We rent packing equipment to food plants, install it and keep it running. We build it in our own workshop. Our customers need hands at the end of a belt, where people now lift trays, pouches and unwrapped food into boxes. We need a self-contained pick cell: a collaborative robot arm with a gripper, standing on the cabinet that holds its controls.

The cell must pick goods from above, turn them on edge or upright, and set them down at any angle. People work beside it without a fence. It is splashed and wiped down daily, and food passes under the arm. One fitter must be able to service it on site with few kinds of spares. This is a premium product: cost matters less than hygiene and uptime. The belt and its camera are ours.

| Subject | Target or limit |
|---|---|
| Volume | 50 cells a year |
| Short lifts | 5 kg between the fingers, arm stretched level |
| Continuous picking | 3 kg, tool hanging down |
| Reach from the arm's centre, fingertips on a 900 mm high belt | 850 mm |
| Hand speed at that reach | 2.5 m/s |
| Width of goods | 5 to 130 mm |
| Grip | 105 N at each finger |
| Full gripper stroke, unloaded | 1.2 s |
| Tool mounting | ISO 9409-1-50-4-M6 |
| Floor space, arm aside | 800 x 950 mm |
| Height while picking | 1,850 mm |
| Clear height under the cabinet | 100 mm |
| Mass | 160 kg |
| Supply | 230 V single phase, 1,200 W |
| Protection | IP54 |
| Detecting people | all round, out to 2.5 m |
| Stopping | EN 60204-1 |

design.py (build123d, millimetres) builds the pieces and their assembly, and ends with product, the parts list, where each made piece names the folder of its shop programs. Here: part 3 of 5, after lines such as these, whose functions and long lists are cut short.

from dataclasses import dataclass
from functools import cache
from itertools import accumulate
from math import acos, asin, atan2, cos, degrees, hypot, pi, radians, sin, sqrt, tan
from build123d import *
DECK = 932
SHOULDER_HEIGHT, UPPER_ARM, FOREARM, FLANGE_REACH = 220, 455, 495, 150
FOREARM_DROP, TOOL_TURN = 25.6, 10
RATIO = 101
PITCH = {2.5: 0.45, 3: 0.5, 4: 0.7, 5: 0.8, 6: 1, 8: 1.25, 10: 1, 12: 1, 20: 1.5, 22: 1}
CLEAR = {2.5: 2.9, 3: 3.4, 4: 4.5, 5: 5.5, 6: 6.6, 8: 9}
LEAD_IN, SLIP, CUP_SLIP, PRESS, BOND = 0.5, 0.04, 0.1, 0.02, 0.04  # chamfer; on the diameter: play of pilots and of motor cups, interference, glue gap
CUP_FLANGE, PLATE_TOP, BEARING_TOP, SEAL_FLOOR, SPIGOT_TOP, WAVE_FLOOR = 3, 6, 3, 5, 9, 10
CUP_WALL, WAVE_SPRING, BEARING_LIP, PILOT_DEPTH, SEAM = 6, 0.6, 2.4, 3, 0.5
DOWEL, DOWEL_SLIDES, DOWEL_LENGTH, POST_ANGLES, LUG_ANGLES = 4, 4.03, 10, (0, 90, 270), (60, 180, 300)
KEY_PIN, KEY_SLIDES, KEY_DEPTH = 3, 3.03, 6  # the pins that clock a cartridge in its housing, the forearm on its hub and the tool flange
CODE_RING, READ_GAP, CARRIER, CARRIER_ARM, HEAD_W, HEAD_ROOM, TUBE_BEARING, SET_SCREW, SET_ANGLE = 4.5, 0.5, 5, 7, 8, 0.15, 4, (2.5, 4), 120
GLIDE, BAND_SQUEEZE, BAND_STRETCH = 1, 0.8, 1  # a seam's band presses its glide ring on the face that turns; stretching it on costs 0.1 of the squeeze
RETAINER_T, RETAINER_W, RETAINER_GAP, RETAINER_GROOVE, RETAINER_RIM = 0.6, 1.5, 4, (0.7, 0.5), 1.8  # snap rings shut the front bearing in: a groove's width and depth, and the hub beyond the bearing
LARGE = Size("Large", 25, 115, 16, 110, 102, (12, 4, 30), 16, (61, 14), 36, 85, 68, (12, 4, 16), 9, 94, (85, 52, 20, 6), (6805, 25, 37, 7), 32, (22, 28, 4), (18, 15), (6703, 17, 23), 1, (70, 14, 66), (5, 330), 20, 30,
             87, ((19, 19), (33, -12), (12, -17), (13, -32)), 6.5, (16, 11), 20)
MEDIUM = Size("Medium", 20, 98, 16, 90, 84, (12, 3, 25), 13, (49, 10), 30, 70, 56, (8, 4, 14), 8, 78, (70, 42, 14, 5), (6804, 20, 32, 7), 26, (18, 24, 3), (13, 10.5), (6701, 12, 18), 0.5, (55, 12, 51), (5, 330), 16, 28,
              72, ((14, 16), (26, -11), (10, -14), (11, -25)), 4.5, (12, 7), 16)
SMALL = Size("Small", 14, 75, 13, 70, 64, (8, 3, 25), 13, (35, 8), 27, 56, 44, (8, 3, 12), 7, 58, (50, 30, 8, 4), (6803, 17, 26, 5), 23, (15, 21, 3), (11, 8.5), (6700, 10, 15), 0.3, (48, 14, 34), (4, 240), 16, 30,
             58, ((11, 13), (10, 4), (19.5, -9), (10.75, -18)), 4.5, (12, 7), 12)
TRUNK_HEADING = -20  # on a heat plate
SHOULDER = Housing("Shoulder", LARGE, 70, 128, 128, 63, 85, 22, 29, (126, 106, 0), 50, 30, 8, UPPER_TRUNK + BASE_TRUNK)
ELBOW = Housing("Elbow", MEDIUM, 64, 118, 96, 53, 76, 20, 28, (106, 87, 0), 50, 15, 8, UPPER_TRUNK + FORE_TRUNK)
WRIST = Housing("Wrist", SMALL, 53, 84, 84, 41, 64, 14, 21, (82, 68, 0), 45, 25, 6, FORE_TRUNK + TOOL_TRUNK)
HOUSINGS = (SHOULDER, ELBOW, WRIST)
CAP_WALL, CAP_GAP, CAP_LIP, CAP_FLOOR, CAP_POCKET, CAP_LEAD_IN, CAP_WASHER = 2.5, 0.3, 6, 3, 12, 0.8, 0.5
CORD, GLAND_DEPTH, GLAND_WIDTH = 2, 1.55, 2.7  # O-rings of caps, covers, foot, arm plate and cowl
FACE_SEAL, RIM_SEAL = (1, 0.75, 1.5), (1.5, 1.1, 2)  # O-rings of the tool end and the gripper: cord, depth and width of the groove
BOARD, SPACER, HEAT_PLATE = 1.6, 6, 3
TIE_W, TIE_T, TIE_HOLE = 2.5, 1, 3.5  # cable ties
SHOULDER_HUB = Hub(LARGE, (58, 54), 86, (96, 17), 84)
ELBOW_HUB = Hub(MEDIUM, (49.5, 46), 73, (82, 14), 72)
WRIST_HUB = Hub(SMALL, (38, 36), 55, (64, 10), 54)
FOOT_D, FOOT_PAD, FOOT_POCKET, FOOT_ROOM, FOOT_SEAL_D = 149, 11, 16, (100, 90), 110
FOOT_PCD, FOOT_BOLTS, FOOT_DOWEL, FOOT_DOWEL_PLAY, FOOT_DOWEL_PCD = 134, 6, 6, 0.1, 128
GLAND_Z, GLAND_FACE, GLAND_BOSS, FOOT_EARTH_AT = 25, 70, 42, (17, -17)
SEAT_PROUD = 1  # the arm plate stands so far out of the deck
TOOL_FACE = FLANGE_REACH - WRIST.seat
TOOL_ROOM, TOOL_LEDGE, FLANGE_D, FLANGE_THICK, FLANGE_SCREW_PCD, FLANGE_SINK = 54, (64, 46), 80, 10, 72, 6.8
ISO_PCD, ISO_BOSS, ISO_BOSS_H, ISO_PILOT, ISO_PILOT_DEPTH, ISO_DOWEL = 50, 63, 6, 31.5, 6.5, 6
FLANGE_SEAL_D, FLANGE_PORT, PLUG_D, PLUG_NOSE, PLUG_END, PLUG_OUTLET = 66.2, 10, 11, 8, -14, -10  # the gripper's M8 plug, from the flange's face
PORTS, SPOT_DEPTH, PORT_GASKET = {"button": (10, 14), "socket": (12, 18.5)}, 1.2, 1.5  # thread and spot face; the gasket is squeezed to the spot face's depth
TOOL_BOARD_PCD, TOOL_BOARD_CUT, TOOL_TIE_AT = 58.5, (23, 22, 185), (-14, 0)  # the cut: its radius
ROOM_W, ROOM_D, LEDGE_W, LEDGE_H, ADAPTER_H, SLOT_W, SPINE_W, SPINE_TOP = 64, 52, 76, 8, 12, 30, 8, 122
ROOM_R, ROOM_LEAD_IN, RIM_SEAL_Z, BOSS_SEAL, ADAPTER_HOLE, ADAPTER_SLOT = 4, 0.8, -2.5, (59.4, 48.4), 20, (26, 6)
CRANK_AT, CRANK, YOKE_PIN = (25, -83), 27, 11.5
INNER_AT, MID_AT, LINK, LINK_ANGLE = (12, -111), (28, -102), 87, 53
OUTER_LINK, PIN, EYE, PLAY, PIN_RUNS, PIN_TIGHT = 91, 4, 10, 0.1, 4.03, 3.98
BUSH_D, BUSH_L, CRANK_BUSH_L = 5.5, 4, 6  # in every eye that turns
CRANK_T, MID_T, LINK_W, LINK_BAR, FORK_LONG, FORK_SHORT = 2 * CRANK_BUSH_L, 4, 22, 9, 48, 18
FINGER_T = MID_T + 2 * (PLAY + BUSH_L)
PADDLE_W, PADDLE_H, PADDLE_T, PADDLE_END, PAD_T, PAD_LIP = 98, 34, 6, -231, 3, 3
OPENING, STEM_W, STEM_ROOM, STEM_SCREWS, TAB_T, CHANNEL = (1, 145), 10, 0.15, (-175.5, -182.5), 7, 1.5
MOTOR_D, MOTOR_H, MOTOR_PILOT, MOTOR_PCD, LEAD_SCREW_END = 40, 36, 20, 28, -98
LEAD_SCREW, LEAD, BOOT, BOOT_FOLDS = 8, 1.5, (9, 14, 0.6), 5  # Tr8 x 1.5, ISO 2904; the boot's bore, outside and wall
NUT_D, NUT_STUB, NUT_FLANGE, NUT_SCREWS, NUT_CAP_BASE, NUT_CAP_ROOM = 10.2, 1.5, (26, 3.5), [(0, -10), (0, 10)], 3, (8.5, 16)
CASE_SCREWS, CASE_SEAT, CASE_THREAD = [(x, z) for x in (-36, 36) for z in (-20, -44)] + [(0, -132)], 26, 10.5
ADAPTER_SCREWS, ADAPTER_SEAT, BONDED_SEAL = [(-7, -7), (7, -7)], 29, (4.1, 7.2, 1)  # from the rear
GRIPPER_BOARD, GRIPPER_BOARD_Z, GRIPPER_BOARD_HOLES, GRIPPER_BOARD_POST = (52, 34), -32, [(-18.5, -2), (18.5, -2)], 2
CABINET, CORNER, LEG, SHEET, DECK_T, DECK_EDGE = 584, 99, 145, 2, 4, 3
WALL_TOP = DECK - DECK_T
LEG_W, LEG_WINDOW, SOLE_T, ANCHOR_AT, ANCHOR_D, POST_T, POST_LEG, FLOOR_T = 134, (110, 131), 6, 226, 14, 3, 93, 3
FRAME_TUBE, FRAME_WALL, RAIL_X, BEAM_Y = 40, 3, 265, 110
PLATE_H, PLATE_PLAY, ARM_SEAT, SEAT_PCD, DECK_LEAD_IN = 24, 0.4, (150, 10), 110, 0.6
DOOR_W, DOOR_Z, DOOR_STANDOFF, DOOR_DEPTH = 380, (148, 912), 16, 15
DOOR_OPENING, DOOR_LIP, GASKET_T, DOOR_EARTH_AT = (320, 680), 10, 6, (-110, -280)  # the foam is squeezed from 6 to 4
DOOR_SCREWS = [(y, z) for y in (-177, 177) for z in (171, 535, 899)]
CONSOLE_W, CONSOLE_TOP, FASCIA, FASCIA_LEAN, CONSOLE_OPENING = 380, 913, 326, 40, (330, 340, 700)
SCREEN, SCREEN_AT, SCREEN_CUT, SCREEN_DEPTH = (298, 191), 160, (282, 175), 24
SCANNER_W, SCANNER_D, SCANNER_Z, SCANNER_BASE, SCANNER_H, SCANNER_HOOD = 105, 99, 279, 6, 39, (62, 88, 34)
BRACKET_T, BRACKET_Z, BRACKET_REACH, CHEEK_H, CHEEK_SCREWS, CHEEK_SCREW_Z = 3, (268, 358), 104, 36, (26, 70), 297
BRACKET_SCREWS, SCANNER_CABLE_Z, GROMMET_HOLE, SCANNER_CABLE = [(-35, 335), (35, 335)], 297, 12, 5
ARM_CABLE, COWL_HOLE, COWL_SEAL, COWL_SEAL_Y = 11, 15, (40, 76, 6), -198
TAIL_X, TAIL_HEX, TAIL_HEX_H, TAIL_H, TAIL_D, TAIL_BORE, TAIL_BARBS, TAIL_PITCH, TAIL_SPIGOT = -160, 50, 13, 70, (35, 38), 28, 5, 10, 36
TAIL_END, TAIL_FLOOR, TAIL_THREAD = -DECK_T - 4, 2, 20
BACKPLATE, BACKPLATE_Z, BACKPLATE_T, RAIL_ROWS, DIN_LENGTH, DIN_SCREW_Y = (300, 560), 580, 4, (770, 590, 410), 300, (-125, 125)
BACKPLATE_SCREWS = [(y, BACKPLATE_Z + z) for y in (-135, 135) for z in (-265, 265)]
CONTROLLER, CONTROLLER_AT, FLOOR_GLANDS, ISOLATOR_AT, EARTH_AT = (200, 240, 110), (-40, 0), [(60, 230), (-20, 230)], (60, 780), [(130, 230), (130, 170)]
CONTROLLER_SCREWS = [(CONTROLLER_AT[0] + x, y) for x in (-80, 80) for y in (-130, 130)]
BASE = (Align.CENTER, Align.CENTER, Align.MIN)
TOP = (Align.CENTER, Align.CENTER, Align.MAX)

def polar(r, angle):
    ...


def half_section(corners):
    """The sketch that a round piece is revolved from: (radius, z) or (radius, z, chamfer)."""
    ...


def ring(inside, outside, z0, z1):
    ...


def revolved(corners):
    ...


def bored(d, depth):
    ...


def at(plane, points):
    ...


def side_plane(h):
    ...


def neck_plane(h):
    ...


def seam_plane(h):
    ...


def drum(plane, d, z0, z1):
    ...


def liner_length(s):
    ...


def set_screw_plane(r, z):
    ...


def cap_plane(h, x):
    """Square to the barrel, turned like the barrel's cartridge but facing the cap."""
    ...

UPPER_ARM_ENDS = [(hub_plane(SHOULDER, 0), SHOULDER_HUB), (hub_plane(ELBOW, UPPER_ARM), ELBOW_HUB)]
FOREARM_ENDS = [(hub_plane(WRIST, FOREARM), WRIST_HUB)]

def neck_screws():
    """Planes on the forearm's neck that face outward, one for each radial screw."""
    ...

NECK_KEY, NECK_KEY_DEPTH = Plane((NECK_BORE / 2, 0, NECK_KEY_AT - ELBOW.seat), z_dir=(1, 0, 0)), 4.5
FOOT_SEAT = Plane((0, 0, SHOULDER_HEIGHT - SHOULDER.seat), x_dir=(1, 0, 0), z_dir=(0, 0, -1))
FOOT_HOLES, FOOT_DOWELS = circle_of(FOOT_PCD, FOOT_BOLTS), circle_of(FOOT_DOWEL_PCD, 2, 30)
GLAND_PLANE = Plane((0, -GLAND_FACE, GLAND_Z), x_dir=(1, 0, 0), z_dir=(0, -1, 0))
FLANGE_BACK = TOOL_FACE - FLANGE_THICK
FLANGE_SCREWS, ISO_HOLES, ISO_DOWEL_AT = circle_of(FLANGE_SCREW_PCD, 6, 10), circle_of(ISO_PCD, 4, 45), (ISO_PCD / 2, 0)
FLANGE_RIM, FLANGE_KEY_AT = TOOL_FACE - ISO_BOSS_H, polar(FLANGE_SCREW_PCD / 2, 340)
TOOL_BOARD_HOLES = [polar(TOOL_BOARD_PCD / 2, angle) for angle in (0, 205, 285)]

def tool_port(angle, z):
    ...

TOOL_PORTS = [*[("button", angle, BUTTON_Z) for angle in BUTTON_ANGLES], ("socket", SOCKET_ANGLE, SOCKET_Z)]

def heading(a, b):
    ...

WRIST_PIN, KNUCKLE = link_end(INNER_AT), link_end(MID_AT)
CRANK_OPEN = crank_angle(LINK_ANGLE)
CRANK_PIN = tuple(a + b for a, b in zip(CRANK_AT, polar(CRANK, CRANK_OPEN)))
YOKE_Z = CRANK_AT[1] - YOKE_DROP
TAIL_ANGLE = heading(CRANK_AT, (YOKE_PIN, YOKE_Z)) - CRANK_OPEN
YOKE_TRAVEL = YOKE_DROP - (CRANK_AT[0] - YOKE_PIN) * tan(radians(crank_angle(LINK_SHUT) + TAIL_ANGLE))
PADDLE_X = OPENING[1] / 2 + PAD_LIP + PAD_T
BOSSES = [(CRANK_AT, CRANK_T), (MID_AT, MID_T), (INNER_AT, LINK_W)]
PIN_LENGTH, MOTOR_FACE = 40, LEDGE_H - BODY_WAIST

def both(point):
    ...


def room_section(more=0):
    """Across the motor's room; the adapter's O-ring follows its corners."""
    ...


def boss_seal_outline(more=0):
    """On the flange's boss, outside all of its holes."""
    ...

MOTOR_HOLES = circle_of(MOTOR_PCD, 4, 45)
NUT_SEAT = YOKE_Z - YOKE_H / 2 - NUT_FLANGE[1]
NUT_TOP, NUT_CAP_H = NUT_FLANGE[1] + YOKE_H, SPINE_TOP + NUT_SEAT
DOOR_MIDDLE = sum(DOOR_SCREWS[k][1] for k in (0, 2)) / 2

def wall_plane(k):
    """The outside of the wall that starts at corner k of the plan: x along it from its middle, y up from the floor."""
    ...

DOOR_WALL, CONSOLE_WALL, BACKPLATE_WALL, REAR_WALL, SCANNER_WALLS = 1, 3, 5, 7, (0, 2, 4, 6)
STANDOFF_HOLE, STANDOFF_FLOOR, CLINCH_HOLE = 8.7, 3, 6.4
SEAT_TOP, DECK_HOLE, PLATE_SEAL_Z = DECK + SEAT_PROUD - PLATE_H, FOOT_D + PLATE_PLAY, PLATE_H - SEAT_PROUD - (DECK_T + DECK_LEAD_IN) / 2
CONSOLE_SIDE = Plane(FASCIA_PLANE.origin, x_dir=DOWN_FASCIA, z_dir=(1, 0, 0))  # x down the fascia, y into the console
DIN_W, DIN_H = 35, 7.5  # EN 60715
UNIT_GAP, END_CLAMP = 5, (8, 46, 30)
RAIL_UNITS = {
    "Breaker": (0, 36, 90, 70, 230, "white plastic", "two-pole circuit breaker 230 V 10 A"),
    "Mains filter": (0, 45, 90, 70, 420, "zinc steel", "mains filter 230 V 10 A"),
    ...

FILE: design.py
def make_din_rail():
    with BuildPart() as rail:
        with BuildSketch(Plane.YZ):
            half = [(13.5, 0), (13.5, DIN_H - 1), (DIN_W / 2, DIN_H - 1), (DIN_W / 2, DIN_H), (12.5, DIN_H), (12.5, 1)]
            Polygon(*half, *[(-y, z) for y, z in half[::-1]], align=None)
        extrude(amount=DIN_LENGTH / 2, both=True)
        with Locations([(y, 0) for y in DIN_SCREW_Y]):
            Hole(CLEAR[4] / 2)
    return rail.part


def rail_clip():
    """The slot that snaps over a rail's lips."""
    with BuildSketch() as sketch:
        half = [(DIN_W / 2 + 0.3, 5), (DIN_W / 2 - 0.5, DIN_H - 1), (DIN_W / 2, DIN_H - 1), (DIN_W / 2, DIN_H)]
        Polygon(*half, *[(-y, z) for y, z in half[::-1]], align=None)
    return Plane.YZ * sketch.sketch


def make_end_clamp():
    with BuildPart() as clamp:
        with Locations((0, 0, 5)):
            Box(*END_CLAMP, align=BASE)
        chamfer(clamp.edges().filter_by(Axis.X).group_by(Axis.Z)[-1], 12)
        extrude(rail_clip(), END_CLAMP[0], both=True, mode=Mode.SUBTRACT)
        with Locations((0, 0, 5 + END_CLAMP[2])):
            bored(5, 10)
    return clamp.part


def make_rail_unit(name):
    """A case with its rail clip behind and a terminal strip along the top and bottom of its front."""
    _, w, h, d = RAIL_UNITS[name][:4]
    with BuildPart() as unit:
        with Locations((0, 0, 5)):
            Box(w, h, d - 10, align=BASE)
            Box(w, h - 24, d, align=BASE)
        extrude(rail_clip(), w, both=True, mode=Mode.SUBTRACT)
        with Locations((0, 0, d - 5)):
            with GridLocations(12, h - 12, int(w // 14), 2):
                Box(9, 9, 6, align=BASE)
        if name == "Stirring fan":
            revolve(ring(30, h - 28, 15, d + 5), Axis.Z, mode=Mode.SUBTRACT)
        if name in ("Vision computer", "Drive supply", "Logic supply"):
            with Locations((0, 0, d + 5)):
                with GridLocations(8, 1, int(w // 8) - 1, 1):
                    Box(4, h - 44, 6, align=TOP, mode=Mode.SUBTRACT)
    return unit.part


def make_arm_controller():
    w, d, h = CONTROLLER
    with BuildPart() as box:
        Box(w, d, h, align=BASE)
        Box(w, d + 36, 2, align=BASE)
        with Locations((0, 0, h)):
            with GridLocations(1, 10, 1, 12):
                Box(w - 100, 5, 3, align=TOP, mode=Mode.SUBTRACT)
            with GridLocations(w - 50, 50, 2, 4):
                Cylinder(9, 8, align=BASE)
        with Locations([(x - CONTROLLER_AT[0], y) for x, y in CONTROLLER_SCREWS]):
            Hole(CLEAR[5] / 2)
    return box.part


CLAMP_HEEL, CLAMP_BACK = 1, 4
SCREEN_CLAMPS = [(x, y) for x in (-100, 100) for y in (8 - SCREEN_CUT[1] / 2, SCREEN_CUT[1] / 2 - 8)]


def make_screen():
    with BuildPart() as screen:
        with BuildSketch():
            RectangleRounded(*SCREEN, 1.5)
        extrude(amount=1.5)
        with BuildSketch():
            RectangleRounded(SCREEN_CUT[0] - 1, SCREEN_CUT[1] - 1, 2)
        extrude(amount=-SCREEN_DEPTH)
        with at(Plane.XY.offset(8 - SCREEN_DEPTH), SCREEN_CLAMPS):
            bored(4, 8)
    return screen.part


def make_screen_clamp():
    """A lever: its heel stands on the screen, and its screw draws its toe against the fascia"""
    with BuildPart() as clamp:
        with BuildSketch(Plane.YZ):
            Polygon((-4, -CLAMP_HEEL), (-4, 0), (-7, 0), (-7, -CLAMP_BACK), (14, -CLAMP_BACK), (14, SCREEN_DEPTH - SHEET), (11, SCREEN_DEPTH - SHEET), (11, -CLAMP_HEEL), align=None)
        extrude(amount=9, both=True)
        Hole(CLEAR[4] / 2)
    return clamp.part


def panel_device(front):
    """A 22 mm device: the panel's face is at z = 0."""
    return revolved([(0, -30), (9.5, -30), (9.5, -14), (11, -14), (11, 0), *front])


def make_stop_button():
    return panel_device([(14, 0), (14, 5, 1), (11, 5), (11, 9), (15, 9), (15, 16, 2.5), (0, 17)])


def make_start_button():
    return panel_device([(14, 0), (14, 2, 1), (11.5, 2), (11.5, 1.5), (11, 1.5), (11, 2.5), (0, 2.8)])


def make_lamp():
    return panel_device([(14.5, 0), (14.5, 15, 1.5), (0, 15.5)])


def make_isolator():
    with BuildPart() as isolator:
        add(panel_device([(24, 0), (24, 8, 2), (0, 8)]))
        Box(10, 44, 24, align=BASE)
    return isolator.part


def make_ring_nut(d, across, height):
    with BuildPart() as nut:
        with BuildSketch():
            RegularPolygon(across / 2, 6, major_radius=False)
            Circle(d / 2, mode=Mode.SUBTRACT)
        extrude(amount=height)
    return nut.part


def make_gland(cable):
    with BuildPart() as gland:
        with BuildSketch():
            RegularPolygon(12, 6, major_radius=False)
        extrude(amount=5)
        revolve(half_section([(0, -10), (10, -10), (10, 5), (11, 5), (11, 18), (8, 23), (0, 23)]), Axis.Z)
        Hole(cable / 2)
    return gland.part


def make_base_connector():
    """The sleeve behind it grips the two trunks."""
    with BuildPart() as connector:
        add(make_gland(ARM_CABLE))
        Cylinder(6, 30)
        revolve(ring(11, 16, -20, -10), Axis.Z)
    return connector.part


def make_grommet(hole, wall, cable, collar=None):
    """Closed round its cable; with none, a blanking plug. collar: diameter and height of a taller head."""
    r, bore, (d, h) = hole / 2, cable / 2, collar or (hole + 3, 1.5)
    return revolved([(bore, h), (d / 2, h, 2 if collar else 0.7), (d / 2, 0), (r, 0), (r, -wall), (r + 1, -wall), (r, -wall - 2), (bore, -wall - 2)])


LUG_T, LUG_LENGTH, WASHER_T = 0.8, 20, 0.6


def make_earth_lug():
    with BuildPart() as lug:
        with BuildSketch():
            Circle(5)
            Rectangle(LUG_LENGTH, 6, align=(Align.MAX, Align.CENTER))
            Circle(2.65, mode=Mode.SUBTRACT)
        extrude(amount=LUG_T)
        add(drum(Plane((-LUG_LENGTH, 0, 3), z_dir=(1, 0, 0)), 6, 0, 10))
    return lug.part


def make_lock_washer():
    with BuildPart() as washer:
        revolve(ring(5.3, 10, 0, WASHER_T), Axis.Z)
        with PolarLocations(5, 10):
            Box(2.5, 0.6, 2, mode=Mode.SUBTRACT)
    return washer.part


def make_camera_socket():
    """Shuts the hose tail from below"""
    r, floor = TAIL_THREAD / 2, TAIL_FLOOR - TAIL_END
    with BuildPart() as socket:
        revolve(half_section([(0, floor + 14), (6, floor + 14, 0.5), (6, floor), (r, floor, 1), (r, 0), (8, 0), (8, -12, 1), (0, -12)]), Axis.Z)
        with BuildSketch():
            RegularPolygon(12, 6, major_radius=False)
        extrude(amount=-4)
    return socket.part


def scanner_plan():
    with BuildSketch() as sketch:
        RectangleRounded(SCANNER_W, SCANNER_D, 9)
    return sketch.sketch


def make_scanner_base():
    with BuildPart() as base:
        extrude(scanner_plan(), SCANNER_BASE)
        with GridLocations(SCANNER_W - 6, SCANNER_D - 6, 2, 2):
            Cylinder(8, SCANNER_BASE / 3, align=BASE, mode=Mode.SUBTRACT)
    return base.part


SCANNER_MIDDLE = BRACKET_REACH - SCANNER_D / 2
SCANNER_THREADS = [(side * SCANNER_W / 2, SCANNER_MIDDLE - out, CHEEK_SCREW_Z - SCANNER_Z) for side in (-1, 1) for out in CHEEK_SCREWS]


def make_scanner():
    with BuildPart() as case:
        extrude(Plane.XY.offset(SCANNER_BASE) * scanner_plan(), SCANNER_H - SCANNER_BASE)
        chamfer(case.edges().group_by(Axis.Z)[-1], 1.5)
        with Locations((0, 0, SCANNER_H)):
            with GridLocations(SCANNER_W - 16, SCANNER_D - 16, 2, 2):
                bored(9, 2.5)
                with Locations((0, 0, -2.5)):
                    Cylinder(3, 2, align=BASE)
        with BuildSketch(Plane.XY.offset(SCANNER_H)):
            with GridLocations(SCANNER_W - 16, SCANNER_D - 16, 2, 2):
                RegularPolygon(1.4, 6)
            with PolarLocations(SCANNER_HOOD[0] / 2 + 2.5, 16):  # the windows that watch the hood for dirt
                Rectangle(3, 6)
        extrude(amount=-2, mode=Mode.SUBTRACT)
        with BuildSketch(Plane.XZ.offset(SCANNER_D / 2)):
            with Locations((17, 20)):
                Rectangle(36, 20)
            with Locations((-38, 26)):
                SlotOverall(9, 3, rotation=90)
            with Locations((-31, 16)):
                Circle(6)
                Circle(5, mode=Mode.SUBTRACT)
        extrude(amount=-0.6, mode=Mode.SUBTRACT)
        with Locations([Plane(p, z_dir=(p[0], 0, 0)) for p in SCANNER_THREADS]):
            bored(4, 8)
    return case.part


def make_scanner_hood():
    low, high, h = SCANNER_HOOD
    with BuildPart() as hood:
        with BuildSketch(Plane.XZ):
            with BuildLine():
                side = Spline((low / 2, 0), (0.2 * low + 0.3 * high, 0.42 * h), (high / 2, h))
                Polyline(side @ 1, (0, h), (0, 0), side @ 0)
            make_face()
        revolve(axis=Axis.Z)
    return hood.part


# ---------------------------------------------------------------- standard parts
KEY = {2.5: 2, 3: 2.5, 4: 3, 5: 4, 6: 5, 8: 6}


def screw(d, length, head, top, key):
    with BuildPart() as part:
        revolve(half_section([(0, -length), (d / 2, -length, d / 10), *head, (0, top)]), Axis.Z)
        with BuildSketch(Plane.XY.offset(top)):
            RegularPolygon(key / 2, 6, major_radius=False)
        extrude(amount=-0.4 * d, mode=Mode.SUBTRACT)
    return part.part


def make_cap_screw(d, length):
    r = {2.5: 4.5, 3: 5.5, 4: 7, 5: 8.5, 6: 10, 8: 13}[d] / 2
    return screw(d, length, [(d / 2, 0), (r, 0), (r, d, d / 10)], d, KEY[d])


def make_button_screw(d, length):
    r, h = {2.5: 4.7, 3: 5.7, 4: 7.6, 5: 9.5, 6: 10.5}[d] / 2, 0.55 * d
    return screw(d, length, [(d / 2, 0), (r, 0), (r, 0.15 * h), (0.85 * r, 0.55 * h), (0.5 * r, h)], h, KEY[d] * 0.8)


def make_countersunk_screw(d, length):
    return screw(d, length, [(d / 2, -0.62 * d), (1.12 * d, 0)], 0, KEY[d] * 0.8)


def make_set_screw(d, length):
    return screw(d, length, [(d / 2, 0)], 0, d / 2)


def make_dowel(d, length):
    return revolved([(0, 0), (d / 2, 0, 0.4), (d / 2, length, 0.4), (0, length)])


def make_standoff(length):
    """Hexagon, M3 at both ends: the stud points to -z."""
    with BuildPart() as standoff:
        with BuildSketch():
            RegularPolygon(5 / 2, 6, major_radius=False)
        extrude(amount=length)
        Cylinder(1.5, 6, align=TOP)
        with Locations((0, 0, length)):
            bored(3, min(length - 1, 7))
    return standoff.part


def make_clinch_standoff():
    """Blind; its head is pressed flush into the sheet, and isn't drawn"""
    r = (STANDOFF_HOLE + 0.05) / 2
    return revolved([(0, 0), (r, 0), (r, DOOR_STANDOFF), (3, DOOR_STANDOFF), (3, STANDOFF_FLOOR), (0, STANDOFF_FLOOR)])


def make_clinch_nut():
    return revolved([(2.5, -0.9), (CLINCH_HOLE / 2, -0.9), (CLINCH_HOLE / 2, 0), (4.35, 0), (4.35, 2), (2.5, 2)])


# ---------------------------------------------------------------- where every copy sits, what holds it, and the order of assembly
pieces, places, bodies, joins, joints, couples, drives, loops = {}, {}, {"cabinet": []}, [], [], [], [], []
STAINLESS, CASTING, BAR, STRONG_BAR = "stainless steel 316", "aluminium A356", "aluminium 6061-T6", "aluminium 7075-T6"
PLATE_MATERIALS = {LARGE: "steel C45", MEDIUM: "steel C45", SMALL: BAR}
SATIN, BLACK_STAINLESS, WHITE, BLUE, DARK = "#6f6f6f stainless steel", "#2b2b2b stainless steel", "white paint", "#23286b paint", "#484848 anodised"
UP, FLIP = Vector(0, 0, 1), Rot(180, 0, 0)


def made(name, material, finish):
    pieces[name] = {"folder": name.lower().replace(" ", "_"), "material": material, "finish": finish}
    return name


def bought(name, what, finish=None, grams=None, **more):
    pieces[name] = {"bought": what, **({"finish": finish} if finish else {}), **({"grams": grams} if grams else {}), **more}
    return name


def thread(d, start, end, male=False, pitch=None):
    return {"male": male, "d": d, "pitch": pitch or PITCH[d], "from": list(start), "to": list(end)}


def fit(piece, body, *where):
    """Places copies of a piece on a body, and gives their names."""
    names = []
    for place in where:
        places.setdefault(piece, []).append(place.location if isinstance(place, Plane) else place)
        names.append(f"{piece}-{len(places[piece])}")
    bodies.setdefault(body, []).extend(names)
    return names


def spots(plane, points):
    return [(plane.location if isinstance(plane, Plane) else plane) * Pos(*p) for p in points]


def screws(kind, d, length, body, where, finish=None):
    """Inside the arm's seals they are grade 12.9, set with thread locker. All that water can reach are A4 stainless, on a food-grade thread sealant that also keeps them
    from the aluminium. Neither compound is listed"""
    finish = finish or ("stainless steel" if body in ("cabinet", "tool", "yoke") else "blackened steel")
    standard = {"Cap": "ISO4762", "Button": "ISO7380", "Countersunk": "ISO10642"}[kind]
    return fit(bought(f"{kind} screw M{d}x{length}", f"{standard} M{d}x{length}", finish), body, *where)


def dowels(d, length, body, where, finish=None):
    return fit(bought(f"Pin {d}x{length}", f"ISO2338 {d}x{length}", finish), body, *where)


def o_ring_of(name, length, cord=CORD):
    """length: of its middle line as it lies."""
    return bought(name, f"O-ring {round(length / pi - cord - 0.5)} x {cord}", "white plastic", round(length * cord**2 / 1000, 1), material="silicone")


def pivot_pins(length, body, where):
    return fit(bought(f"Pivot pin {PIN}x{length}", f"hardened stainless dowel pin ISO 8734 {PIN} m6 x {length}", "stainless steel", round(length / 10, 1), material="stainless steel 420"), body, *where)


def standoffs(length, body, where):
    threads = [thread(3, (0, 0, 0), (0, 0, -6), True), thread(3, (0, 0, length), (0, 0, max(length - 7, 1)))]
    return fit(bought(f"Standoff M3x{length}", f"hexagon standoff M3 x {length}, male and female", "nickel", round(0.15 * length + 0.3, 1), material="brass C360", threads=threads), body, *where)


def cable_tie(name, body, place, through):
    tie = fit(bought(f"{name} cable tie", f"cable tie {TIE_W} wide for the {name.lower()}'s trunks", "black plastic", 0.2, material="PA6", flexible=True), body, place)
    join("tie", tie, through)
    return put(tie, in_place="tied")


def join(how, first, *others):
    joins.extend([a, b, how] for a in first for some in others for b in some)


def put(names, way=None, travel=40, **more):
    return {"put": names, **({"from": list(way), "travel": travel} if way else {}), **more}


def group(name, steps, way=None, travel=40):
    return [{"group": name, "steps": steps}, put(["@" + name], way, travel)]


def hinge(name, on, moves, plane, reach=None):
    joints.append({"name": name, "type": "hinge", "on": on, "moves": moves, "at": list(plane.origin), "axis": list(plane.z_dir), **({"range": list(reach)} if reach else {})})


def placed(frame, plane):
    return Plane(frame * plane.location)


DECK_AT, FOOT_AT = Pos(0, 0, DECK), Pos(0, 0, DECK + SEAT_PROUD)
SHOULDER_AT = FOOT_AT * Pos(0, 0, SHOULDER_HEIGHT)
ELBOW_AT = SHOULDER_AT * Pos(0, 0, UPPER_ARM) * Rot(90 - FOREARM_DROP, 0, 0)
FOREARM_AT = ELBOW_AT * FLIP
WRIST_AT = Pos((FOREARM_AT * Pos(0, 0, FOREARM)).position)
GRIPPER_AT = WRIST_AT * Pos(0, 0, -FLANGE_REACH) * Rot(0, 0, TOOL_TURN)
TOOL_AT = Plane(GRIPPER_AT * Pos(0, 0, TOOL_FACE) * FLIP)
TOOL_BOARD_AT = TOOL_AT.offset(TOOL_LEDGE[1]).location
FRAMES = {SHOULDER: SHOULDER_AT, ELBOW: ELBOW_AT, WRIST: WRIST_AT}

# Rated torque is the gear's limit for mean load, peak its limit for starts and stops; the motor gives both through 101 : 1 at 70%.
# Per size: N m rated, peak; degrees a second; motor and brake in N m; grams of gear ring, output, wave generator, stator, magnets, brake
RATINGS = {LARGE: (140, 204, 180, 2.1, 2, (590, 790, 240, 560, 160, 360)), MEDIUM: (64, 107, 180, 1.0, 1, (330, 440, 110, 290, 80, 190)), SMALL: (14, 36, 200, 0.3, 0.5, (170, 200, 40, 85, 18, 120))}
ELBOW_BEND, WRIST_BEND = 90 + FOREARM_DROP, 90 - FOREARM_DROP


def code_ring(name, what, s, body, place, bore, play):
    """A code ring and its set screw, and the two steps that fit them."""
    outside, inside = (set_screw_plane(d / 2, 0).origin for d in (s.hub_d, bore))
    code = fit(bought(name, what, "dark grey plastic", (s.hub_d**2 - bore**2) // 40, material="stainless steel 430", threads=[thread(SET_SCREW[0], outside, inside)]), body, place)
    top = placed(place.location, set_screw_plane((bore - play) / 2 + SET_SCREW[1], 0))
    return [put(code, -place.z_dir, 20), put(fit(bought("Set screw M{}x{}".format(*SET_SCREW), "ISO4026 M{}x{}".format(*SET_SCREW), "blackened steel"), body, top), top.z_dir, 20)]


def cartridge(name, h, seat, output, housing_body_name, link_body, inner, reach):
    """One joint: gear, motor, brake and encoders; its range is the controller's, with no hard stop. inner: of the two bodies, the housing is the nearer to the foot along the arm."""
    s, fixed, rotor = h.size, housing_body_name, name + " rotor"
    rated, peak, speed, motor_nm, brake_nm, grams = RATINGS[s]
    n, out, width = s.name, seat.z_dir, s.bearing[3]
    gear = f"strain wave reducer size {s.gear}, {RATIO}:1, hollow, with sealed crossed-roller bearing and inner lip seal"
    motor, brake = f"frameless torque motor {s.stator[0]} x {s.stator[2]}, 48 V, {motor_nm} Nm", f"spring-applied brake {s.brake[0]} x {s.brake[1]}, 48 V, {brake_nm} Nm"
    cup = fit(made(f"{n} motor cup", BAR, "aluminium"), fixed, seat)
    plate = fit(made(f"{n} bearing plate", PLATE_MATERIALS[s], "aluminium" if s is SMALL else "blackened steel"), fixed, seat)
    shaft = fit(made(f"{n} rotor shaft", "alloy steel 42CrMo4", "steel"), rotor, seat)
    tube = fit(made(f"{n} cable tube", "stainless steel 304", "stainless steel"), link_body, output)
    case = fit(bought(f"{n} gear ring", gear, "steel", grams[0]), fixed, seat)
    threads = [thread(s.out_screws[1], (*p, s.out_z), (*p, s.web_top - s.out_screws[2] - 1.5)) for p in s.out_holes]
    flange = fit(bought(f"{n} gear output", gear, "steel", grams[1], threads=threads), link_body, output)
    wave = fit(bought(f"{n} wave generator", gear, "blackened steel", grams[2]), rotor, seat)
    lip = fit(bought(f"{n} inner seal", gear, "black rubber", 1, material="rubber NBR"), link_body, output.offset(s.seal_roof).location * FLIP)
    stator = fit(bought(f"{n} stator", motor, "copper", grams[3]), fixed, seat)
    magnets = fit(bought(f"{n} magnet ring", motor, "nickel", grams[4]), rotor, seat)
    seats = seat.offset(s.front), seat.offset(s.cup_floor - width)
    inners = fit(bought(f"{n} bearing inner ring", f"BEARING {s.bearing[0]}"), rotor, *seats)
    outers = fit(bought(f"{n} bearing outer ring", f"BEARING {s.bearing[0]}"), fixed, *seats)
    spring = fit(bought(f"{n} wave spring", f"wave spring washer for a {s.bearing[2]} bearing bore, free height 2, 60 N as fitted", "blackened steel", 1, material="spring steel"), fixed, seats[1].offset(-WAVE_SPRING))
    in_bore, on_shaft = (fit(bought(f"{n} {where} retainer", f"flat-wire snap ring for a {d} {where}, {RETAINER_T} thick", "steel", round(d / 50, 1), material="spring steel", flexible=True), body, seat.offset(z))
                         for where, d, body, z in (("bore", s.bearing[2], fixed, s.front - RETAINER_T), ("shaft", s.bearing[1], rotor, BEARING_TOP)))
    sleeve = f"flanged nylon sleeve {s.tube[1] - 2 * s.liner:g} x {s.tube[1]} x {liner_length(s)}"
    liners = fit(bought(f"{n} tube liner", sleeve, "white plastic", round(s.liner * s.tube[1] * liner_length(s) / 280, 1), material="PA6"), link_body, output.offset(s.out_z - 1), output.offset(s.tube_end).location * FLIP)
    seal = fit(bought(f"{n} shaft seal", f"shaft seal {s.bearing[1]} x {s.seal_d} x 4", "black rubber", 2, material="rubber NBR"), fixed, seat.offset(SEAL_FLOOR))
    coil = fit(bought(f"{n} brake", brake, "blackened steel", grams[5]), fixed, seat)
    disc = fit(bought(f"{n} brake disc", brake, "steel", grams[5] // 10), rotor, seat)
    carrier = fit(made(f"{n} encoder carrier", BAR, "aluminium"), fixed, seat)
    thin = "sealed thin-section ball bearing {}, {} x {} x {}".format(*s.tube_bearing, TUBE_BEARING)
    steady = [fit(bought(f"{n} tube bearing {which} ring", thin, "steel", s.tube_bearing[2] // 10, material="bearing steel 100Cr6"), body, seat.offset(s.carrier_top - TUBE_BEARING))[0]
              for which, body in (("inner", link_body), ("outer", fixed))]
    head = fit(bought(f"{n} read head", f"two-sided encoder read head 3.3 V for {s.hub_d} mm rings", "green plastic", 2), fixed, seat)
    ties = screws("Cap", 2.5, s.tie_screw, fixed, spots(seat.offset(s.tie_screw + 0.3), s.tie_holes))
    brake_screws = screws("Cap", 3, s.brake_screw, fixed, [p * FLIP for p in spots(seat.offset(s.carrier_end), s.lugs)])
    case_screws = screws("Cap", *s.case_screws[1:], fixed, spots(seat.offset(s.ring_top), s.case_holes))
    out_screws = screws("Cap", *s.out_screws[1:], link_body, spots(output.offset(s.web_top), s.out_holes), "blackened steel")
    dowel = dowels(DOWEL, DOWEL_LENGTH, link_body, spots(output.offset(s.out_z - DOWEL_LENGTH / 2), [s.dowel_hole]))
    key = dowels(KEY_PIN, 16, fixed, spots(seat.offset(-KEY_DEPTH), [s.key_hole]))
    sunk = h.neck - h.seat if seat is NECK[h] else 0  # at J4 the band sits on the link, and its ring glides on the housing
    holder, band_at, glide_at = (link_body, sunk + GLIDE - BAND_SQUEEZE / 2, sunk) if sunk else (fixed, -BAND_SQUEEZE / 2, s.band + SEAM - GLIDE)
    band = fit(made(f"{n} band", "silicone", "white plastic"), holder, seat.offset(band_at))
    glide = fit(made(f"{n} glide ring", "acetal (POM)", "white plastic"), holder, seat.offset(glide_at))
    join("glue", stator, cup), join("glue", shaft, magnets), join("glue", carrier, head)
    join("press", shaft, inners, wave), join("press", plate, seal), join("press", flange, dowel, tube), join("press", carrier, steady[1:]), join("press", key, [f"{h.name} housing-1"])
    join("snap", in_bore, plate), join("snap", on_shaft, shaft), join("glue", tube, liners)
    hinge(name, *((fixed, link_body) if inner else (link_body, fixed)), seat, reach)
    hinge(rotor, fixed, rotor, seat)
    couples.append({"follows": rotor, "drive": name, "ratio": RATIO if inner else -RATIO, "between": wave + (flange if inner else case), "unit": True})
    drives.append({"joint": name, "by": stator + magnets, "rated": rated, "peak": peak, "speed": speed, "brake": True})
    # The front bearing takes the gear's thrust both ways, and the rear one floats on its spring. The ram presses on the bare wave generator's hub while the shaft's rear end
    # stands on an anvil, and a puller's jaws go under it; the gear then slides over it. All behind the cup slides on, and comes off with a key.
    armature = [put(shaft), put(magnets, out, 70), put(inners[1:] + outers[1:], -out)]
    spindle = [put(plate), put(inners[:1] + outers[:1], -out, 20), put(in_bore, -out, 10), *group(rotor, armature, -out, 50), put(on_shaft, out, 30), put(seal, out, 30), put(wave, out, 30)]
    steps = [put(cup), put(stator, out, 60), put(spring, out, 60), *group(name + " spindle", spindle, out, 90),
             *group(name + " gear", [put(case + flange + lip), put(tube, -out), put(dowel, out, 15)], out, 110), put(ties, out), put(coil + disc, -out, 50),
             *code_ring(f"{n} motor encoder ring", f"magnetic code ring {s.hub_d} mm, 17 bit", s, rotor, seat.offset(s.shaft_end), s.inner_seal[0], SLIP),
             *group(name + " carrier", [put(carrier), put(steady, out, 15), put(head, out, 15)], -out, 20), put(brake_screws, -out),
             *code_ring(f"{n} output encoder ring", f"absolute code ring {s.hub_d} mm, 20 bit", s, link_body, seat.offset(s.tube_end), s.tube_bearing[1], PRESS),
             put(liners[:1], out, 60), put(liners[1:], -out, 60)]
    return {"steps": [put(key, out, 50), *group(name + " joint", steps, out, 120), put(case_screws, out, 60)], "out": out_screws, "band": put(band, out), "glide": put(glide, out), "way": out}


def module(h, side, neck):
    """A housing with its two cartridges."""
    return [put(fit(made(f"{h.name} housing", CASTING, WHITE), h.name.lower(), FRAMES[h])), *neck["steps"], *side["steps"], side["band"], side["glide"]]


def drive_and_cap(h):
    """Fitted once the trunks have been threaded through the links: heat plate, board with its sockets outward, and cap."""
    s, frame, body = h.size, FRAMES[h], h.name.lower()
    back, seam = placed(frame, cap_plane(h, 0)), placed(frame, seam_plane(h))
    way, face = back.z_dir, back.offset(h.plate_x + HEAT_PLATE)
    post = standoffs(h.post, body, spots(back.offset(h.plate_x - h.post), s.posts[:1]))
    plate = fit(made(f"{h.name} heat plate", "aluminium 5052-H32", "aluminium"), body, back.offset(h.plate_x))
    ear_screws = screws("Cap", 4, 12, body, spots(face, s.ears), "stainless steel")
    pad = bought(f"{h.name} thermal pad", f"self-adhesive thermal gap pad {SPACER} mm, 6 W/mK, cut to size", "#8fb4d9 rubber", round(s.leg_pitch * sum(s.pad) / 20), material="silicone")
    pads = fit(pad, body, *spots(face, [s.sockets[end + " motor"] for end in ("side", "neck")]))
    spacers = standoffs(SPACER, body, spots(face, s.posts))
    board = fit(made(f"{h.name} board", "FR4", "green"), body, back.offset(h.board_x))
    studs = standoffs(h.stud, body, spots(back.offset(h.board_x + BOARD), s.posts))
    cap = fit(made(f"{h.name} cap", "PA12", BLUE), body, frame)
    bore = round((2 * (h.opening[0] - h.opening[1]) / pi + h.opening[1]) - 2 * GLAND_DEPTH)
    seal = fit(bought(f"{h.name} cap seal", f"O-ring {bore} x {CORD}", "white plastic", 1, material="silicone"), body, seam.offset(CAP_GAP - 1.8 - GLAND_WIDTH / 2))
    washers = fit(bought("Cap washer", "NYLON M3", "white plastic"), body, *spots(back.offset(h.cap_x + CAP_FLOOR), s.posts))
    cap_screws = screws("Cap", 3, 8, body, spots(back.offset(h.cap_x + CAP_FLOOR + CAP_WASHER), s.posts), "stainless steel")
    join("glue", plate, pads)  # by the pad's own tack
    tie = cable_tie(h.name, body, back.offset(h.plate_x).location * Rot(0, 0, TRUNK_HEADING) * Pos(*h.tie_at), plate)
    return [put(post, way, 90), *group(h.name + " heat plate", [put(plate), put(pads, way, 15), tie], way, 70), put(ear_screws, way, 70), put(spacers, way, 60), put(board, way, 60), put(studs, way),
            *group(h.name + " cap", [put(cap), put(seal, -seam.z_dir, 15)], seam.z_dir, 80), put(washers, way), put(cap_screws, way)]


def cover(name, hub, seat, body):
    face = seat.offset(hub.face)
    lid = fit(made(f"{name} cover", "acetal (POM)", "white plastic"), body, face)
    seal = fit(bought(f"{name} cover seal", f"O-ring {hub.mouth - 4} x {CORD}", "white plastic", 1, material="silicone"), body, face.offset(-1.2 - GLAND_WIDTH / 2))
    join("snap", lid, [body.capitalize() + "-1"])
    return group(name + " cover", [put(lid), put(seal, -seat.z_dir, 15)], seat.z_dir, 20)


SIDE, NECK = ({h: placed(FRAMES[h], plane(h)) for h in HOUSINGS} for plane in (side_plane, neck_plane))
FOOT_OUT, ROOT_OUT = placed(FOOT_AT, FOOT_SEAT), Plane(FOREARM_AT * Pos(0, 0, ELBOW.seat))
HUB_OUT = {SHOULDER: placed(SHOULDER_AT, UPPER_ARM_ENDS[0][0]), ELBOW: placed(SHOULDER_AT, UPPER_ARM_ENDS[1][0]), WRIST: placed(FOREARM_AT, FOREARM_ENDS[0][0])}


def tool_end():
    """The tool board lies on its ledge with its sockets toward the flange, which goes on last."""
    bought("Tool button", "sealed push button 24 V, M10", "#7d7d7d paint", 8, threads=[thread(10, (0, 0, 0), (0, 0, -13), True)])
    bought("Tool socket", "M12 tool socket 24 V with screw cap", "#5a5a5a paint", 18, threads=[thread(12, (0, 0, 0), (0, 0, -13), True)])
    ports = []
    for kind, angle, z in TOOL_PORTS:
        plane, (d, spot) = placed(TOOL_AT.location, tool_port(angle, z)), PORTS[kind]
        gasket = bought(f"{kind.capitalize()} gasket", f"flat gasket {d} x {spot - 0.5:g} x {PORT_GASKET}", "dark grey rubber", 0.2, material="rubber EPDM")
        ports += [put(fit(gasket, "tool", plane.offset(-(SPOT_DEPTH + PORT_GASKET) / 2)), plane.z_dir, 15), put(fit(f"Tool {kind}", "tool", plane), plane.z_dir, 25)]
    board = fit(made("Tool board", "FR4", "green"), "tool", TOOL_BOARD_AT)
    board_screws = screws("Cap", 2.5, 6, "tool", spots(TOOL_BOARD_AT * Pos(0, 0, BOARD), TOOL_BOARD_HOLES))
    tie = cable_tie("Tool", "tool", TOOL_BOARD_AT * Pos(*TOOL_TIE_AT, BOARD) * FLIP, board)
    key = dowels(KEY_PIN, 10, "tool", spots(TOOL_AT.offset(FLANGE_BACK - KEY_DEPTH), [FLANGE_KEY_AT]), "stainless steel")
    flange = fit(made("Tool flange", BAR, "aluminium"), "tool", TOOL_AT)
    seal = fit(o_ring_of("Flange seal", pi * FLANGE_SEAL_D, FACE_SEAL[0]), "tool", TOOL_AT.offset(FLANGE_BACK + FACE_SEAL[1] / 2))
    threads = [thread(FLANGE_PORT, (0, 0, -FLANGE_THICK), (0, 0, 1.5 - ISO_PILOT_DEPTH), True)]
    socket = fit(bought("Flange socket", "sealed four-pole M8 socket 24 V 4 A, rear-mounted M10 x 1, with lead", "nickel", 6, material="brass C360", threads=threads), "tool", TOOL_AT.offset(TOOL_FACE))
    flange_screws = screws("Countersunk", 3, 10, "tool", spots(TOOL_AT.offset(FLANGE_RIM - (FLANGE_SINK - 2.24 * 3) / 2), FLANGE_SCREWS))
    join("press", key, ["Tool body-1"])
    return [*ports, put(key, -UP, 20), *group("tool board", [put(board), tie], -UP), put(board_screws, -UP),
            *group("flange", [put(flange), put(socket, UP), put(seal, UP, 15)], -UP), put(flange_screws, -UP)]

def build_arm():
    j1 = cartridge("base", SHOULDER, NECK[SHOULDER], FOOT_OUT, "shoulder", "cabinet", False, (-360, 360))
    j2 = cartridge("lift", SHOULDER, SIDE[SHOULDER], HUB_OUT[SHOULDER], "shoulder", "upper arm", True, (-135, 135))  # the arm's own range; on this deck the controller stops it at 120
    j3 = cartridge("bend", ELBOW, SIDE[ELBOW], HUB_OUT[ELBOW], "elbow", "upper arm", False, (-150 - ELBOW_BEND, 150 - ELBOW_BEND))
    j4 = cartridge("roll", ELBOW, NECK[ELBOW], ROOT_OUT, "elbow", "forearm", True, (-360, 360))
    j5 = cartridge("pitch", WRIST, SIDE[WRIST], HUB_OUT[WRIST], "wrist", "forearm", False, (-180 - WRIST_BEND, 180 - WRIST_BEND))
    j6 = cartridge("turn", WRIST, NECK[WRIST], TOOL_AT, "wrist", "tool", True, (-360, 360))
    left, along, rear = j2["way"], j4["way"], placed(FOOT_AT, GLAND_PLANE)
    foot = fit(made("Foot", CASTING, WHITE), "cabinet", FOOT_AT)
    bought("Base connector", "M20 hybrid bulkhead connector for the arm cable, 48 V 30 A, 24 V, torque-off and EtherCAT, IP67", "white plastic", 30, material="PA6", threads=[thread(20, (0, 0, 0), (0, 0, -10), True)])
    gland, earth = fit("Base connector", "cabinet", rear), screws("Cap", 4, 10, "cabinet", spots(rear, [FOOT_EARTH_AT]))
    foot_seal = fit(bought("Foot seal", f"O-ring {FOOT_SEAL_D - CORD} x {CORD}", "white plastic", 1, material="silicone"), "cabinet", FOOT_AT * Pos(0, 0, GLAND_DEPTH / 2))
    bolts = screws("Cap", 8, 25, "cabinet", spots(FOOT_AT * Pos(0, 0, FOOT_PAD), FOOT_HOLES), BLACK_STAINLESS)
    upper_arm = fit(made("Upper arm", CASTING, WHITE), "upper arm", SHOULDER_AT)
    forearm = fit(made("Forearm", CASTING, WHITE), "forearm", FOREARM_AT)
    hub, key_at = fit(made("Forearm hub", BAR, "aluminium"), "forearm", ROOT_OUT), placed(ROOT_OUT.location, NECK_KEY)
    key = dowels(KEY_PIN, 8, "forearm", [key_at.offset(-NECK_KEY_DEPTH)])
    join("press", hub, key)
    radial = [placed(FOREARM_AT, plane).offset(-0.3) for plane in neck_screws()]
    radial_steps = [put(screws("Countersunk", 4, 10, "forearm", [plane]), plane.z_dir, 20) for plane in radial]
    tool = fit(made("Tool body", BAR, "#6a6a6a anodised"), "tool", TOOL_AT)
    return [*group("base", [*module(SHOULDER, j2, j1), j1["band"], j1["glide"], put(foot, -UP, 60), put(j1["out"], -UP, 70), put(gland, rear.z_dir), put(earth, rear.z_dir), put(foot_seal, -UP, 15)], UP),
            *[put([bolt], path=[[0, 0, 26], [*polar(20, angle), 0], [*polar(250, angle + 45), 0]]) for bolt, angle in zip(bolts, range(0, 360, 360 // FOOT_BOLTS))],
            put(upper_arm, left), put(j2["out"], left, 70),
            *group("elbow", [*module(ELBOW, j3, j4), *group("forearm hub", [put(hub), put(key, key_at.z_dir, 15)], along), put(j4["out"], along)], -left), put(j3["out"], left, 60),
            j4["glide"], put(forearm, along), *radial_steps, put(j4["band"]["put"], in_place="opened"),  # stretched over the forearm's far end
            *group("wrist", [*module(WRIST, j5, j6), j6["band"], j6["glide"], put(tool, -UP), put(j6["out"], -UP, 60)], -left), put(j5["out"], left),
            *[step for h in HOUSINGS for step in drive_and_cap(h)], *tool_end(),
            *cover("Shoulder", SHOULDER_HUB, HUB_OUT[SHOULDER], "upper arm"), *cover("Elbow", ELBOW_HUB, HUB_OUT[ELBOW], "upper arm"), *cover("Wrist", WRIST_HUB, HUB_OUT[WRIST], "forearm")]


UPRIGHT = Rot(90, 0, 0)  # a flat piece's x and y become the gripper's x and z; its z points to the front
GRIPPER_BOARD_AT = GRIPPER_AT * UPRIGHT * Pos(0, GRIPPER_BOARD_Z, GRIPPER_BOARD_POST - ROOM_D / 2)
GLAND = bought("Cable gland", "cable gland M20 x 1.5, IP68", "white plastic", 14, material="PA6", threads=[thread(20, (0, 0, 0), (0, 0, -10), True)])


def build_finger(side, frame, rear):
    """The links are laid into the rear half one by one, and each is pinned from the front before the next."""
    flat = frame * UPRIGHT
    across = Plane(flat).z_dir
    pivot = lambda p, turn=0: flat * Pos(*p) * Rot(0, 0, turn)
    crank, block, inner, middle, outer, finger = (f"{side} {part}" for part in ("crank", "block", "inner link", "middle link", "outer link", "finger"))
    tail = Plane(pivot((YOKE_PIN, YOKE_Z), CRANK_OPEN + TAIL_ANGLE))
    fit(made("Slide block", "acetal (POM)", "white plastic"), block, tail)
    c = fit(made("Crank", "stainless steel 420", "blackened steel"), crank, pivot(CRANK_AT, CRANK_OPEN))
    i = fit(made("Inner link", BAR, DARK), inner, pivot(INNER_AT, LINK_ANGLE - 90))
    m = fit(made("Middle link", BAR, DARK), middle, pivot(MID_AT, LINK_ANGLE - 90))
    o = fit(made("Outer link", BAR, DARK), outer, pivot(CRANK_PIN, heading(CRANK_PIN, KNUCKLE)))
    f = fit(made("Finger", STRONG_BAR, DARK), finger, flat)
    face = frame * Plane.YZ.offset(PADDLE_X).location
    paddle = fit(made("Paddle", BAR, "#2c2c2c anodised"), finger, face)
    pad = fit(made("Pad", "rubber EPDM", "#86b0ff rubber"), finger, face * Pos(0, PADDLE_END))
    paddle_screws = screws("Button", 3, 12, finger, spots(face * Pos(0, 0, PADDLE_T + TAB_T), [(0, z) for z in STEM_SCREWS]), BLACK_STAINLESS)
    outer_pins = pivot_pins(LINK_W, outer, spots(flat * Pos(0, 0, -LINK_W / 2), [CRANK_PIN, KNUCKLE]))
    inner_pin = pivot_pins(LINK_W, inner, spots(flat * Pos(0, 0, -LINK_W / 2), [WRIST_PIN]))
    base_pins = pivot_pins(PIN_LENGTH, "tool", spots(flat * Pos(0, 0, -PIN_LENGTH / 2), [p for p, _ in BOSSES]))

    def bushes(link, body, eyes, width, name="Pivot bush", length=BUSH_L):
        """Pressed in flush, from each face."""
        bought(name, f"dry-running food-grade polymer bush {PIN} x {BUSH_D} x {length}", "white plastic", 0.1, material="acetal (POM)")
        rows = {sign: fit(name, body, *spots(flat * Pos(0, 0, sign * (width - length) / 2), eyes)) for sign in (1, -1)[: 1 + (width > length)]}
        join("press", link, *rows.values())
        return [put(link), *[put(row, across * sign, 10) for sign, row in rows.items()]]

    join("glue", paddle, pad), join("press", o, outer_pins), join("press", i, inner_pin), join("press", rear, base_pins)
    for name, on, p in ((inner, "tool", INNER_AT), (finger, inner, WRIST_PIN), (middle, "tool", MID_AT), (crank, "tool", CRANK_AT), (outer, crank, CRANK_PIN)):
        hinge(name, on, name, Plane(pivot(p)))
    loops.extend({"between": [link, outer], "at": list(pivot(KNUCKLE).position), "axis": list(across)} for link in (middle, finger))
    joints.append({"name": block, "type": "slide", "on": crank, "moves": block, "at": list(tail.origin), "axis": list(tail.x_dir)})
    loops.append({"between": [block, "yoke"], "at": list(tail.origin), "axis": list(across)})
    out, front, way = Plane(face).z_dir, Plane(GRIPPER_AT * UPRIGHT).z_dir, lambda angle: Plane(pivot((0, 0), angle)).x_dir
    jaw = [*bushes(f, finger, [WRIST_PIN, KNUCKLE], FINGER_T), *group(side + " paddle", [put(paddle), put(pad, -out, 15)], -out, 15), put(paddle_screws, out, 20)]
    return [*group(crank, bushes(c, crank, [CRANK_AT, CRANK_PIN], CRANK_T, "Crank bush", CRANK_BUSH_L), -tail.x_dir, 45), put(base_pins[:1], front, 50),
            *group(middle, bushes(m, middle, [MID_AT, KNUCKLE], MID_T), front), put(base_pins[1:2], front, 50), *group(inner, bushes(i, inner, [INNER_AT], LINK_W), front), put(base_pins[2:], front, 50),
            *group(finger, jaw, way(LINK_ANGLE - 90), 30), put(inner_pin, front), put(o, way(heading(CRANK_PIN, KNUCKLE) + 90), 18), put(outer_pins, front)]


def build_gripper():
    """Shut, 105 N at each pad asks 1,500 N of the yoke and 1 Nm of the screw, which locks itself; a stroke takes 1 s. The board measures the motor's current and limits it
    by the opening, so that the pads press with the 35 to 105 N that is set; it finds its zero on the open stop. Its lead is plugged into the flange before it slides on.
    The halves close on each other and on the motor plate with a sealant that isn't listed"""
    front = Plane(GRIPPER_AT * UPRIGHT).z_dir
    adapter = fit(made("Gripper adapter", BAR, "black anodised"), "tool", GRIPPER_AT)
    face_seal = fit(o_ring_of("Boss seal", boss_seal_outline().wire().length, FACE_SEAL[0]), "tool", GRIPPER_AT * Pos(0, 0, -FACE_SEAL[1] / 2))
    rim_seal = fit(o_ring_of("Adapter seal", room_section(-RIM_SEAL[1] / 2).wire().length, RIM_SEAL[0]), "tool", GRIPPER_AT * Pos(0, 0, RIM_SEAL_Z))
    plug = fit(bought("Gripper plug", "angled four-pole M8 snap plug 24 V 4 A, with lead", "black plastic", 4, material="TPU"), "tool", TOOL_AT.offset(TOOL_FACE))
    dowel = dowels(ISO_DOWEL, 16, "tool", spots(GRIPPER_AT * Pos(0, 0, -10), [ISO_DOWEL_AT]))
    bolts = screws("Cap", 6, 14, "tool", [p * FLIP for p in spots(GRIPPER_AT * Pos(0, 0, -6), ISO_HOLES)])
    rear = fit(made("Gripper rear half", BAR, "black anodised"), "tool", GRIPPER_AT * UPRIGHT)
    lid = fit(made("Gripper front half", BAR, "black anodised"), "tool", GRIPPER_AT * Rot(0, 0, 180) * UPRIGHT)
    case_screws = screws("Cap", 3, 35, "tool", [p * FLIP for p in spots(GRIPPER_AT * UPRIGHT * Pos(0, 0, -CASE_SEAT), CASE_SCREWS)])
    seats = [p * FLIP for p in spots(GRIPPER_AT * UPRIGHT * Pos(0, 0, -ADAPTER_SEAT), ADAPTER_SCREWS)]
    washers = fit(bought("Bonded seal", "bonded seal M4, {} x {} x {}, with an EPDM lip".format(*BONDED_SEAL), "stainless steel", 0.2, material=STAINLESS), "tool", *seats)
    adapter_screws = screws("Cap", 4, 12, "tool", [p * Pos(0, 0, BONDED_SEAL[2]) for p in seats])
    board = fit(made("Gripper board", "FR4", "green"), "tool", GRIPPER_BOARD_AT)
    board_screws = screws("Cap", 2.5, 6, "tool", spots(GRIPPER_BOARD_AT * Pos(0, 0, BOARD), GRIPPER_BOARD_HOLES))
    seat = GRIPPER_AT * Pos(0, 0, MOTOR_FACE)
    plate = fit(made("Motor plate", BAR, "black anodised"), "tool", seat)
    unit = f"flat brushless lead screw gear motor 24 V 30 W with Hall sensors and thrust bearing, 550 rpm, 0.5 Nm, 1.2 Nm peak, Tr{LEAD_SCREW} x {LEAD} screw"
    motor = fit(bought("Gripper motor", unit, "blackened steel", 190, threads=[thread(3, (*p, 0), (*p, 6)) for p in MOTOR_HOLES]), "tool", seat)
    spindle = fit(bought("Lead screw", unit, "stainless steel", 22, threads=[thread(LEAD_SCREW, (0, 0, -10), (0, 0, LEAD_SCREW_END - MOTOR_FACE), True, LEAD)]), "lead screw", seat)
    motor_screws = screws("Button", 3, 12, "tool", [p * FLIP for p in spots(seat * Pos(0, 0, PLAY / 2 - LEDGE_H), MOTOR_HOLES)])
    boot = fit(bought("Screw boot", f"silicone bellows {BOOT[0]} x {BOOT[1]}, free length 30", "black rubber", 2, material="silicone"), "tool", seat)
    yoke = fit(made("Yoke", "phosphor bronze", "bronze"), "yoke", GRIPPER_AT * Pos(0, 0, YOKE_Z))
    nut_seat, threads = GRIPPER_AT * Pos(0, 0, NUT_SEAT), [thread(LEAD_SCREW, (0, 0, NUT_TOP), (0, 0, -NUT_STUB), pitch=LEAD)]
    nut = fit(bought("Lead nut", f"flanged nut Tr{LEAD_SCREW} x {LEAD} for the lead screw, {NUT_D} x {NUT_TOP + NUT_STUB:g}", "bronze", 12, material="phosphor bronze", threads=threads), "yoke", nut_seat)
    cap = fit(made("Nut cap", "acetal (POM)", "white plastic"), "yoke", nut_seat)
    nut_screws = screws("Button", 3, 12, "yoke", [p * FLIP for p in spots(nut_seat * Pos(0, 0, -NUT_CAP_BASE), NUT_SCREWS)])
    yoke_pins = pivot_pins(28, "yoke", spots(GRIPPER_AT * UPRIGHT * Pos(0, 0, -14), both((YOKE_PIN, YOKE_Z))))
    join("press", adapter, dowel), join("press", yoke, yoke_pins), join("press", plate, boot), join("snap", plug, ["Flange socket-1"])
    hinge("grip", "tool", "lead screw", Plane(seat * FLIP), (0, round(YOKE_TRAVEL / LEAD * 360)))
    joints.append({"name": "yoke", "type": "slide", "on": "tool", "moves": "yoke", "at": list((GRIPPER_AT * Pos(0, 0, YOKE_Z)).position), "axis": list(UP)})
    couples.append({"follows": "yoke", "drive": "grip", "ratio": LEAD / 360, "between": nut + spindle})
    drives.append({"joint": "grip", "by": motor + spindle, "rated": 0.5, "peak": 1.2, "speed": 3300, "brake": False})
    fingers = [step for side, turn in (("right", 0), ("left", 180)) for step in build_finger(side, GRIPPER_AT * Rot(0, 0, turn), rear)]
    blocks = [put(bodies[f"{side} block"], Plane(GRIPPER_AT).x_dir * sign, 20) for side, sign in (("right", 1), ("left", -1))]
    carriage = [put(yoke), put(nut, -UP, 20), put(cap, -UP, 20), put(nut_screws, -UP, 30), *blocks, put(yoke_pins, front)]
    drive = [put(plate), put(motor + spindle, UP, 60), put(motor_screws, -UP), put(boot, -UP, 50), *group("yoke", carriage, -UP)]
    bench = [put(rear), put(board, front), put(board_screws, front), *group("gripper drive", drive, front, 60), *fingers, put(lid, front), put(case_screws, -front)]
    return [*group("adapter", [put(adapter), put(dowel, UP, 20), put(face_seal, UP, 15), put(rim_seal, UP, 15)], -UP), put(bolts, -UP), put(plug, -UP, 25),
            *group("gripper", bench, -UP, 30), put(washers, -front, 15), put(adapter_screws, -front)]


BACKPLATE_AT = wall_plane(BACKPLATE_WALL).location * Rot(0, 180, 0) * Pos(0, 0, DOOR_STANDOFF)
QUARTERS = [Rot(0, 0, 90 * k) for k in range(4)]


def rail_place(name):
    """Units stand side by side, from left to right, in the middle of their rail."""
    row = [other for other, unit in RAIL_UNITS.items() if unit[0] == RAIL_UNITS[name][0]]
    widths = [RAIL_UNITS[other][1] + UNIT_GAP for other in row]
    k = row.index(name)
    return BACKPLATE_AT * Pos(sum(widths[:k]) + widths[k] / 2 - sum(widths) / 2, RAIL_ROWS[RAIL_UNITS[name][0]], BACKPLATE_T)


def build_weldment():
    """It stands by itself; on site an M12 anchor, which isn't drawn, goes through each sole"""
    steel = lambda name, *where: fit(made(name, STAINLESS, SATIN), "cabinet", *where)
    floor, posts, soles = steel("Floor", Pos(0, 0, LEG)), steel("Post", *QUARTERS), steel("Sole", *QUARTERS)
    level = Pos(0, 0, WALL_TOP - FRAME_TUBE / 2)
    rails = steel("Rail", *[level * Pos(x, 0) * Rot(0, 0, 90) for x in (RAIL_X, -RAIL_X)])
    beams = steel("Cross beam", *[level * Pos(0, y) for y in (BEAM_Y, -BEAM_Y)])
    seat, deck, tail = steel("Arm seat", Pos(0, 0, SEAT_TOP - ARM_SEAT[1])), steel("Deck", Pos(0, 0, WALL_TOP)), steel("Hose tail", DECK_AT * Pos(TAIL_X, 0))
    front, rear, console = steel("Front shell", Pos()), steel("Rear shell", Pos()), steel("Console", Pos())
    cheeks = steel("Cheek", *[CONSOLE_SIDE.offset(side * (CONSOLE_W - SHEET) / 2) for side in (1, -1)])
    door_wall, back_wall = wall_plane(DOOR_WALL), wall_plane(BACKPLATE_WALL)
    opening = door_wall.location * Pos(0, DOOR_MIDDLE, DOOR_LIP / 2)
    uprights = steel("Lip upright", *[opening * Pos(side * (DOOR_OPENING[0] + DOOR_LIP) / 2, 0) * Rot(0, 0, 90) for side in (1, -1)])
    sills = steel("Lip sill", *[opening * Pos(0, side * (DOOR_OPENING[1] + DOOR_LIP) / 2) for side in (1, -1)])
    bosses = steel("Weld boss", *spots(Pos(0, 0, LEG + FLOOR_T), CONTROLLER_SCREWS + EARTH_AT))
    bought("Clinch standoff", f"blind self-clinching standoff M6 x {DOOR_STANDOFF} for stainless sheet", "stainless steel", 4.5, material="stainless steel 420", threads=[thread(6, (0, 0, DOOR_STANDOFF), (0, 0, STANDOFF_FLOOR))])
    bought("Clinch nut", "CLINCH M5", "stainless steel", material="stainless steel 420")  # the hardened kind, for stainless sheet
    door_posts = fit("Clinch standoff", "cabinet", *spots(door_wall.offset(-SHEET), DOOR_SCREWS))
    back_posts = fit("Clinch standoff", "cabinet", *[p * FLIP for p in spots(back_wall, BACKPLATE_SCREWS)])
    nuts = [fit("Clinch nut", "cabinet", *[p * FLIP for p in spots(wall_plane(k).offset(-SHEET), BRACKET_SCREWS)]) for k in SCANNER_WALLS]
    join("press", front, door_posts, *nuts[:3]), join("press", rear, back_posts, nuts[3])  # clinched: the sheet flows into their grooves
    # TIG seams, tight all round the closed room; the deck is only stitched to the rails and beams
    join("weld", front, uprights, sills), join("weld", uprights, sills), join("weld", floor, bosses)
    join("weld", floor, posts, front, rear), join("weld", rails, beams), join("weld", seat, beams), join("weld", deck, front, rear, tail, posts, rails, beams), join("weld", console, cheeks, front), join("weld", cheeks, front)
    for k, (post, sole) in enumerate(zip(posts, soles)):
        join("weld", [post], [sole], rear if k == 0 else front, [rails[k in (1, 2)]])
    join("weld", front, rear)
    inward = [-wall_plane(k).z_dir for k in SCANNER_WALLS]
    outward = [Plane(turn * Rot(0, 0, 45)).x_dir for turn in QUARTERS]
    return [put(floor), put(bosses, UP), *[step for k in range(4) for step in group(f"leg {k + 1}", [put(posts[k : k + 1]), put(soles[k : k + 1], -UP, 20)], outward[k])],
            *group("frame", [put(seat), put(beams, UP, 60), put(rails, UP, 60)], UP, 60),
            *group("front shell", [put(front), put(door_posts, -door_wall.z_dir, 25), *[put(some, way, 10) for some, way in zip(nuts[:3], inward)], put(uprights, door_wall.z_dir), put(sills, door_wall.z_dir)], UP, 930),  # lowered over the posts, whose edges its corner nuts can't pass from the side
            *group("rear shell", [put(rear), put(back_posts, back_wall.z_dir, 25), put(nuts[3], inward[3], 10)], -inward[3], 100),
            put(deck, UP), put(tail, UP), *group("console", [put(console), put(cheeks[:1], (1, 0, 0)), put(cheeks[1:], (-1, 0, 0))], (0, -1, 0))]
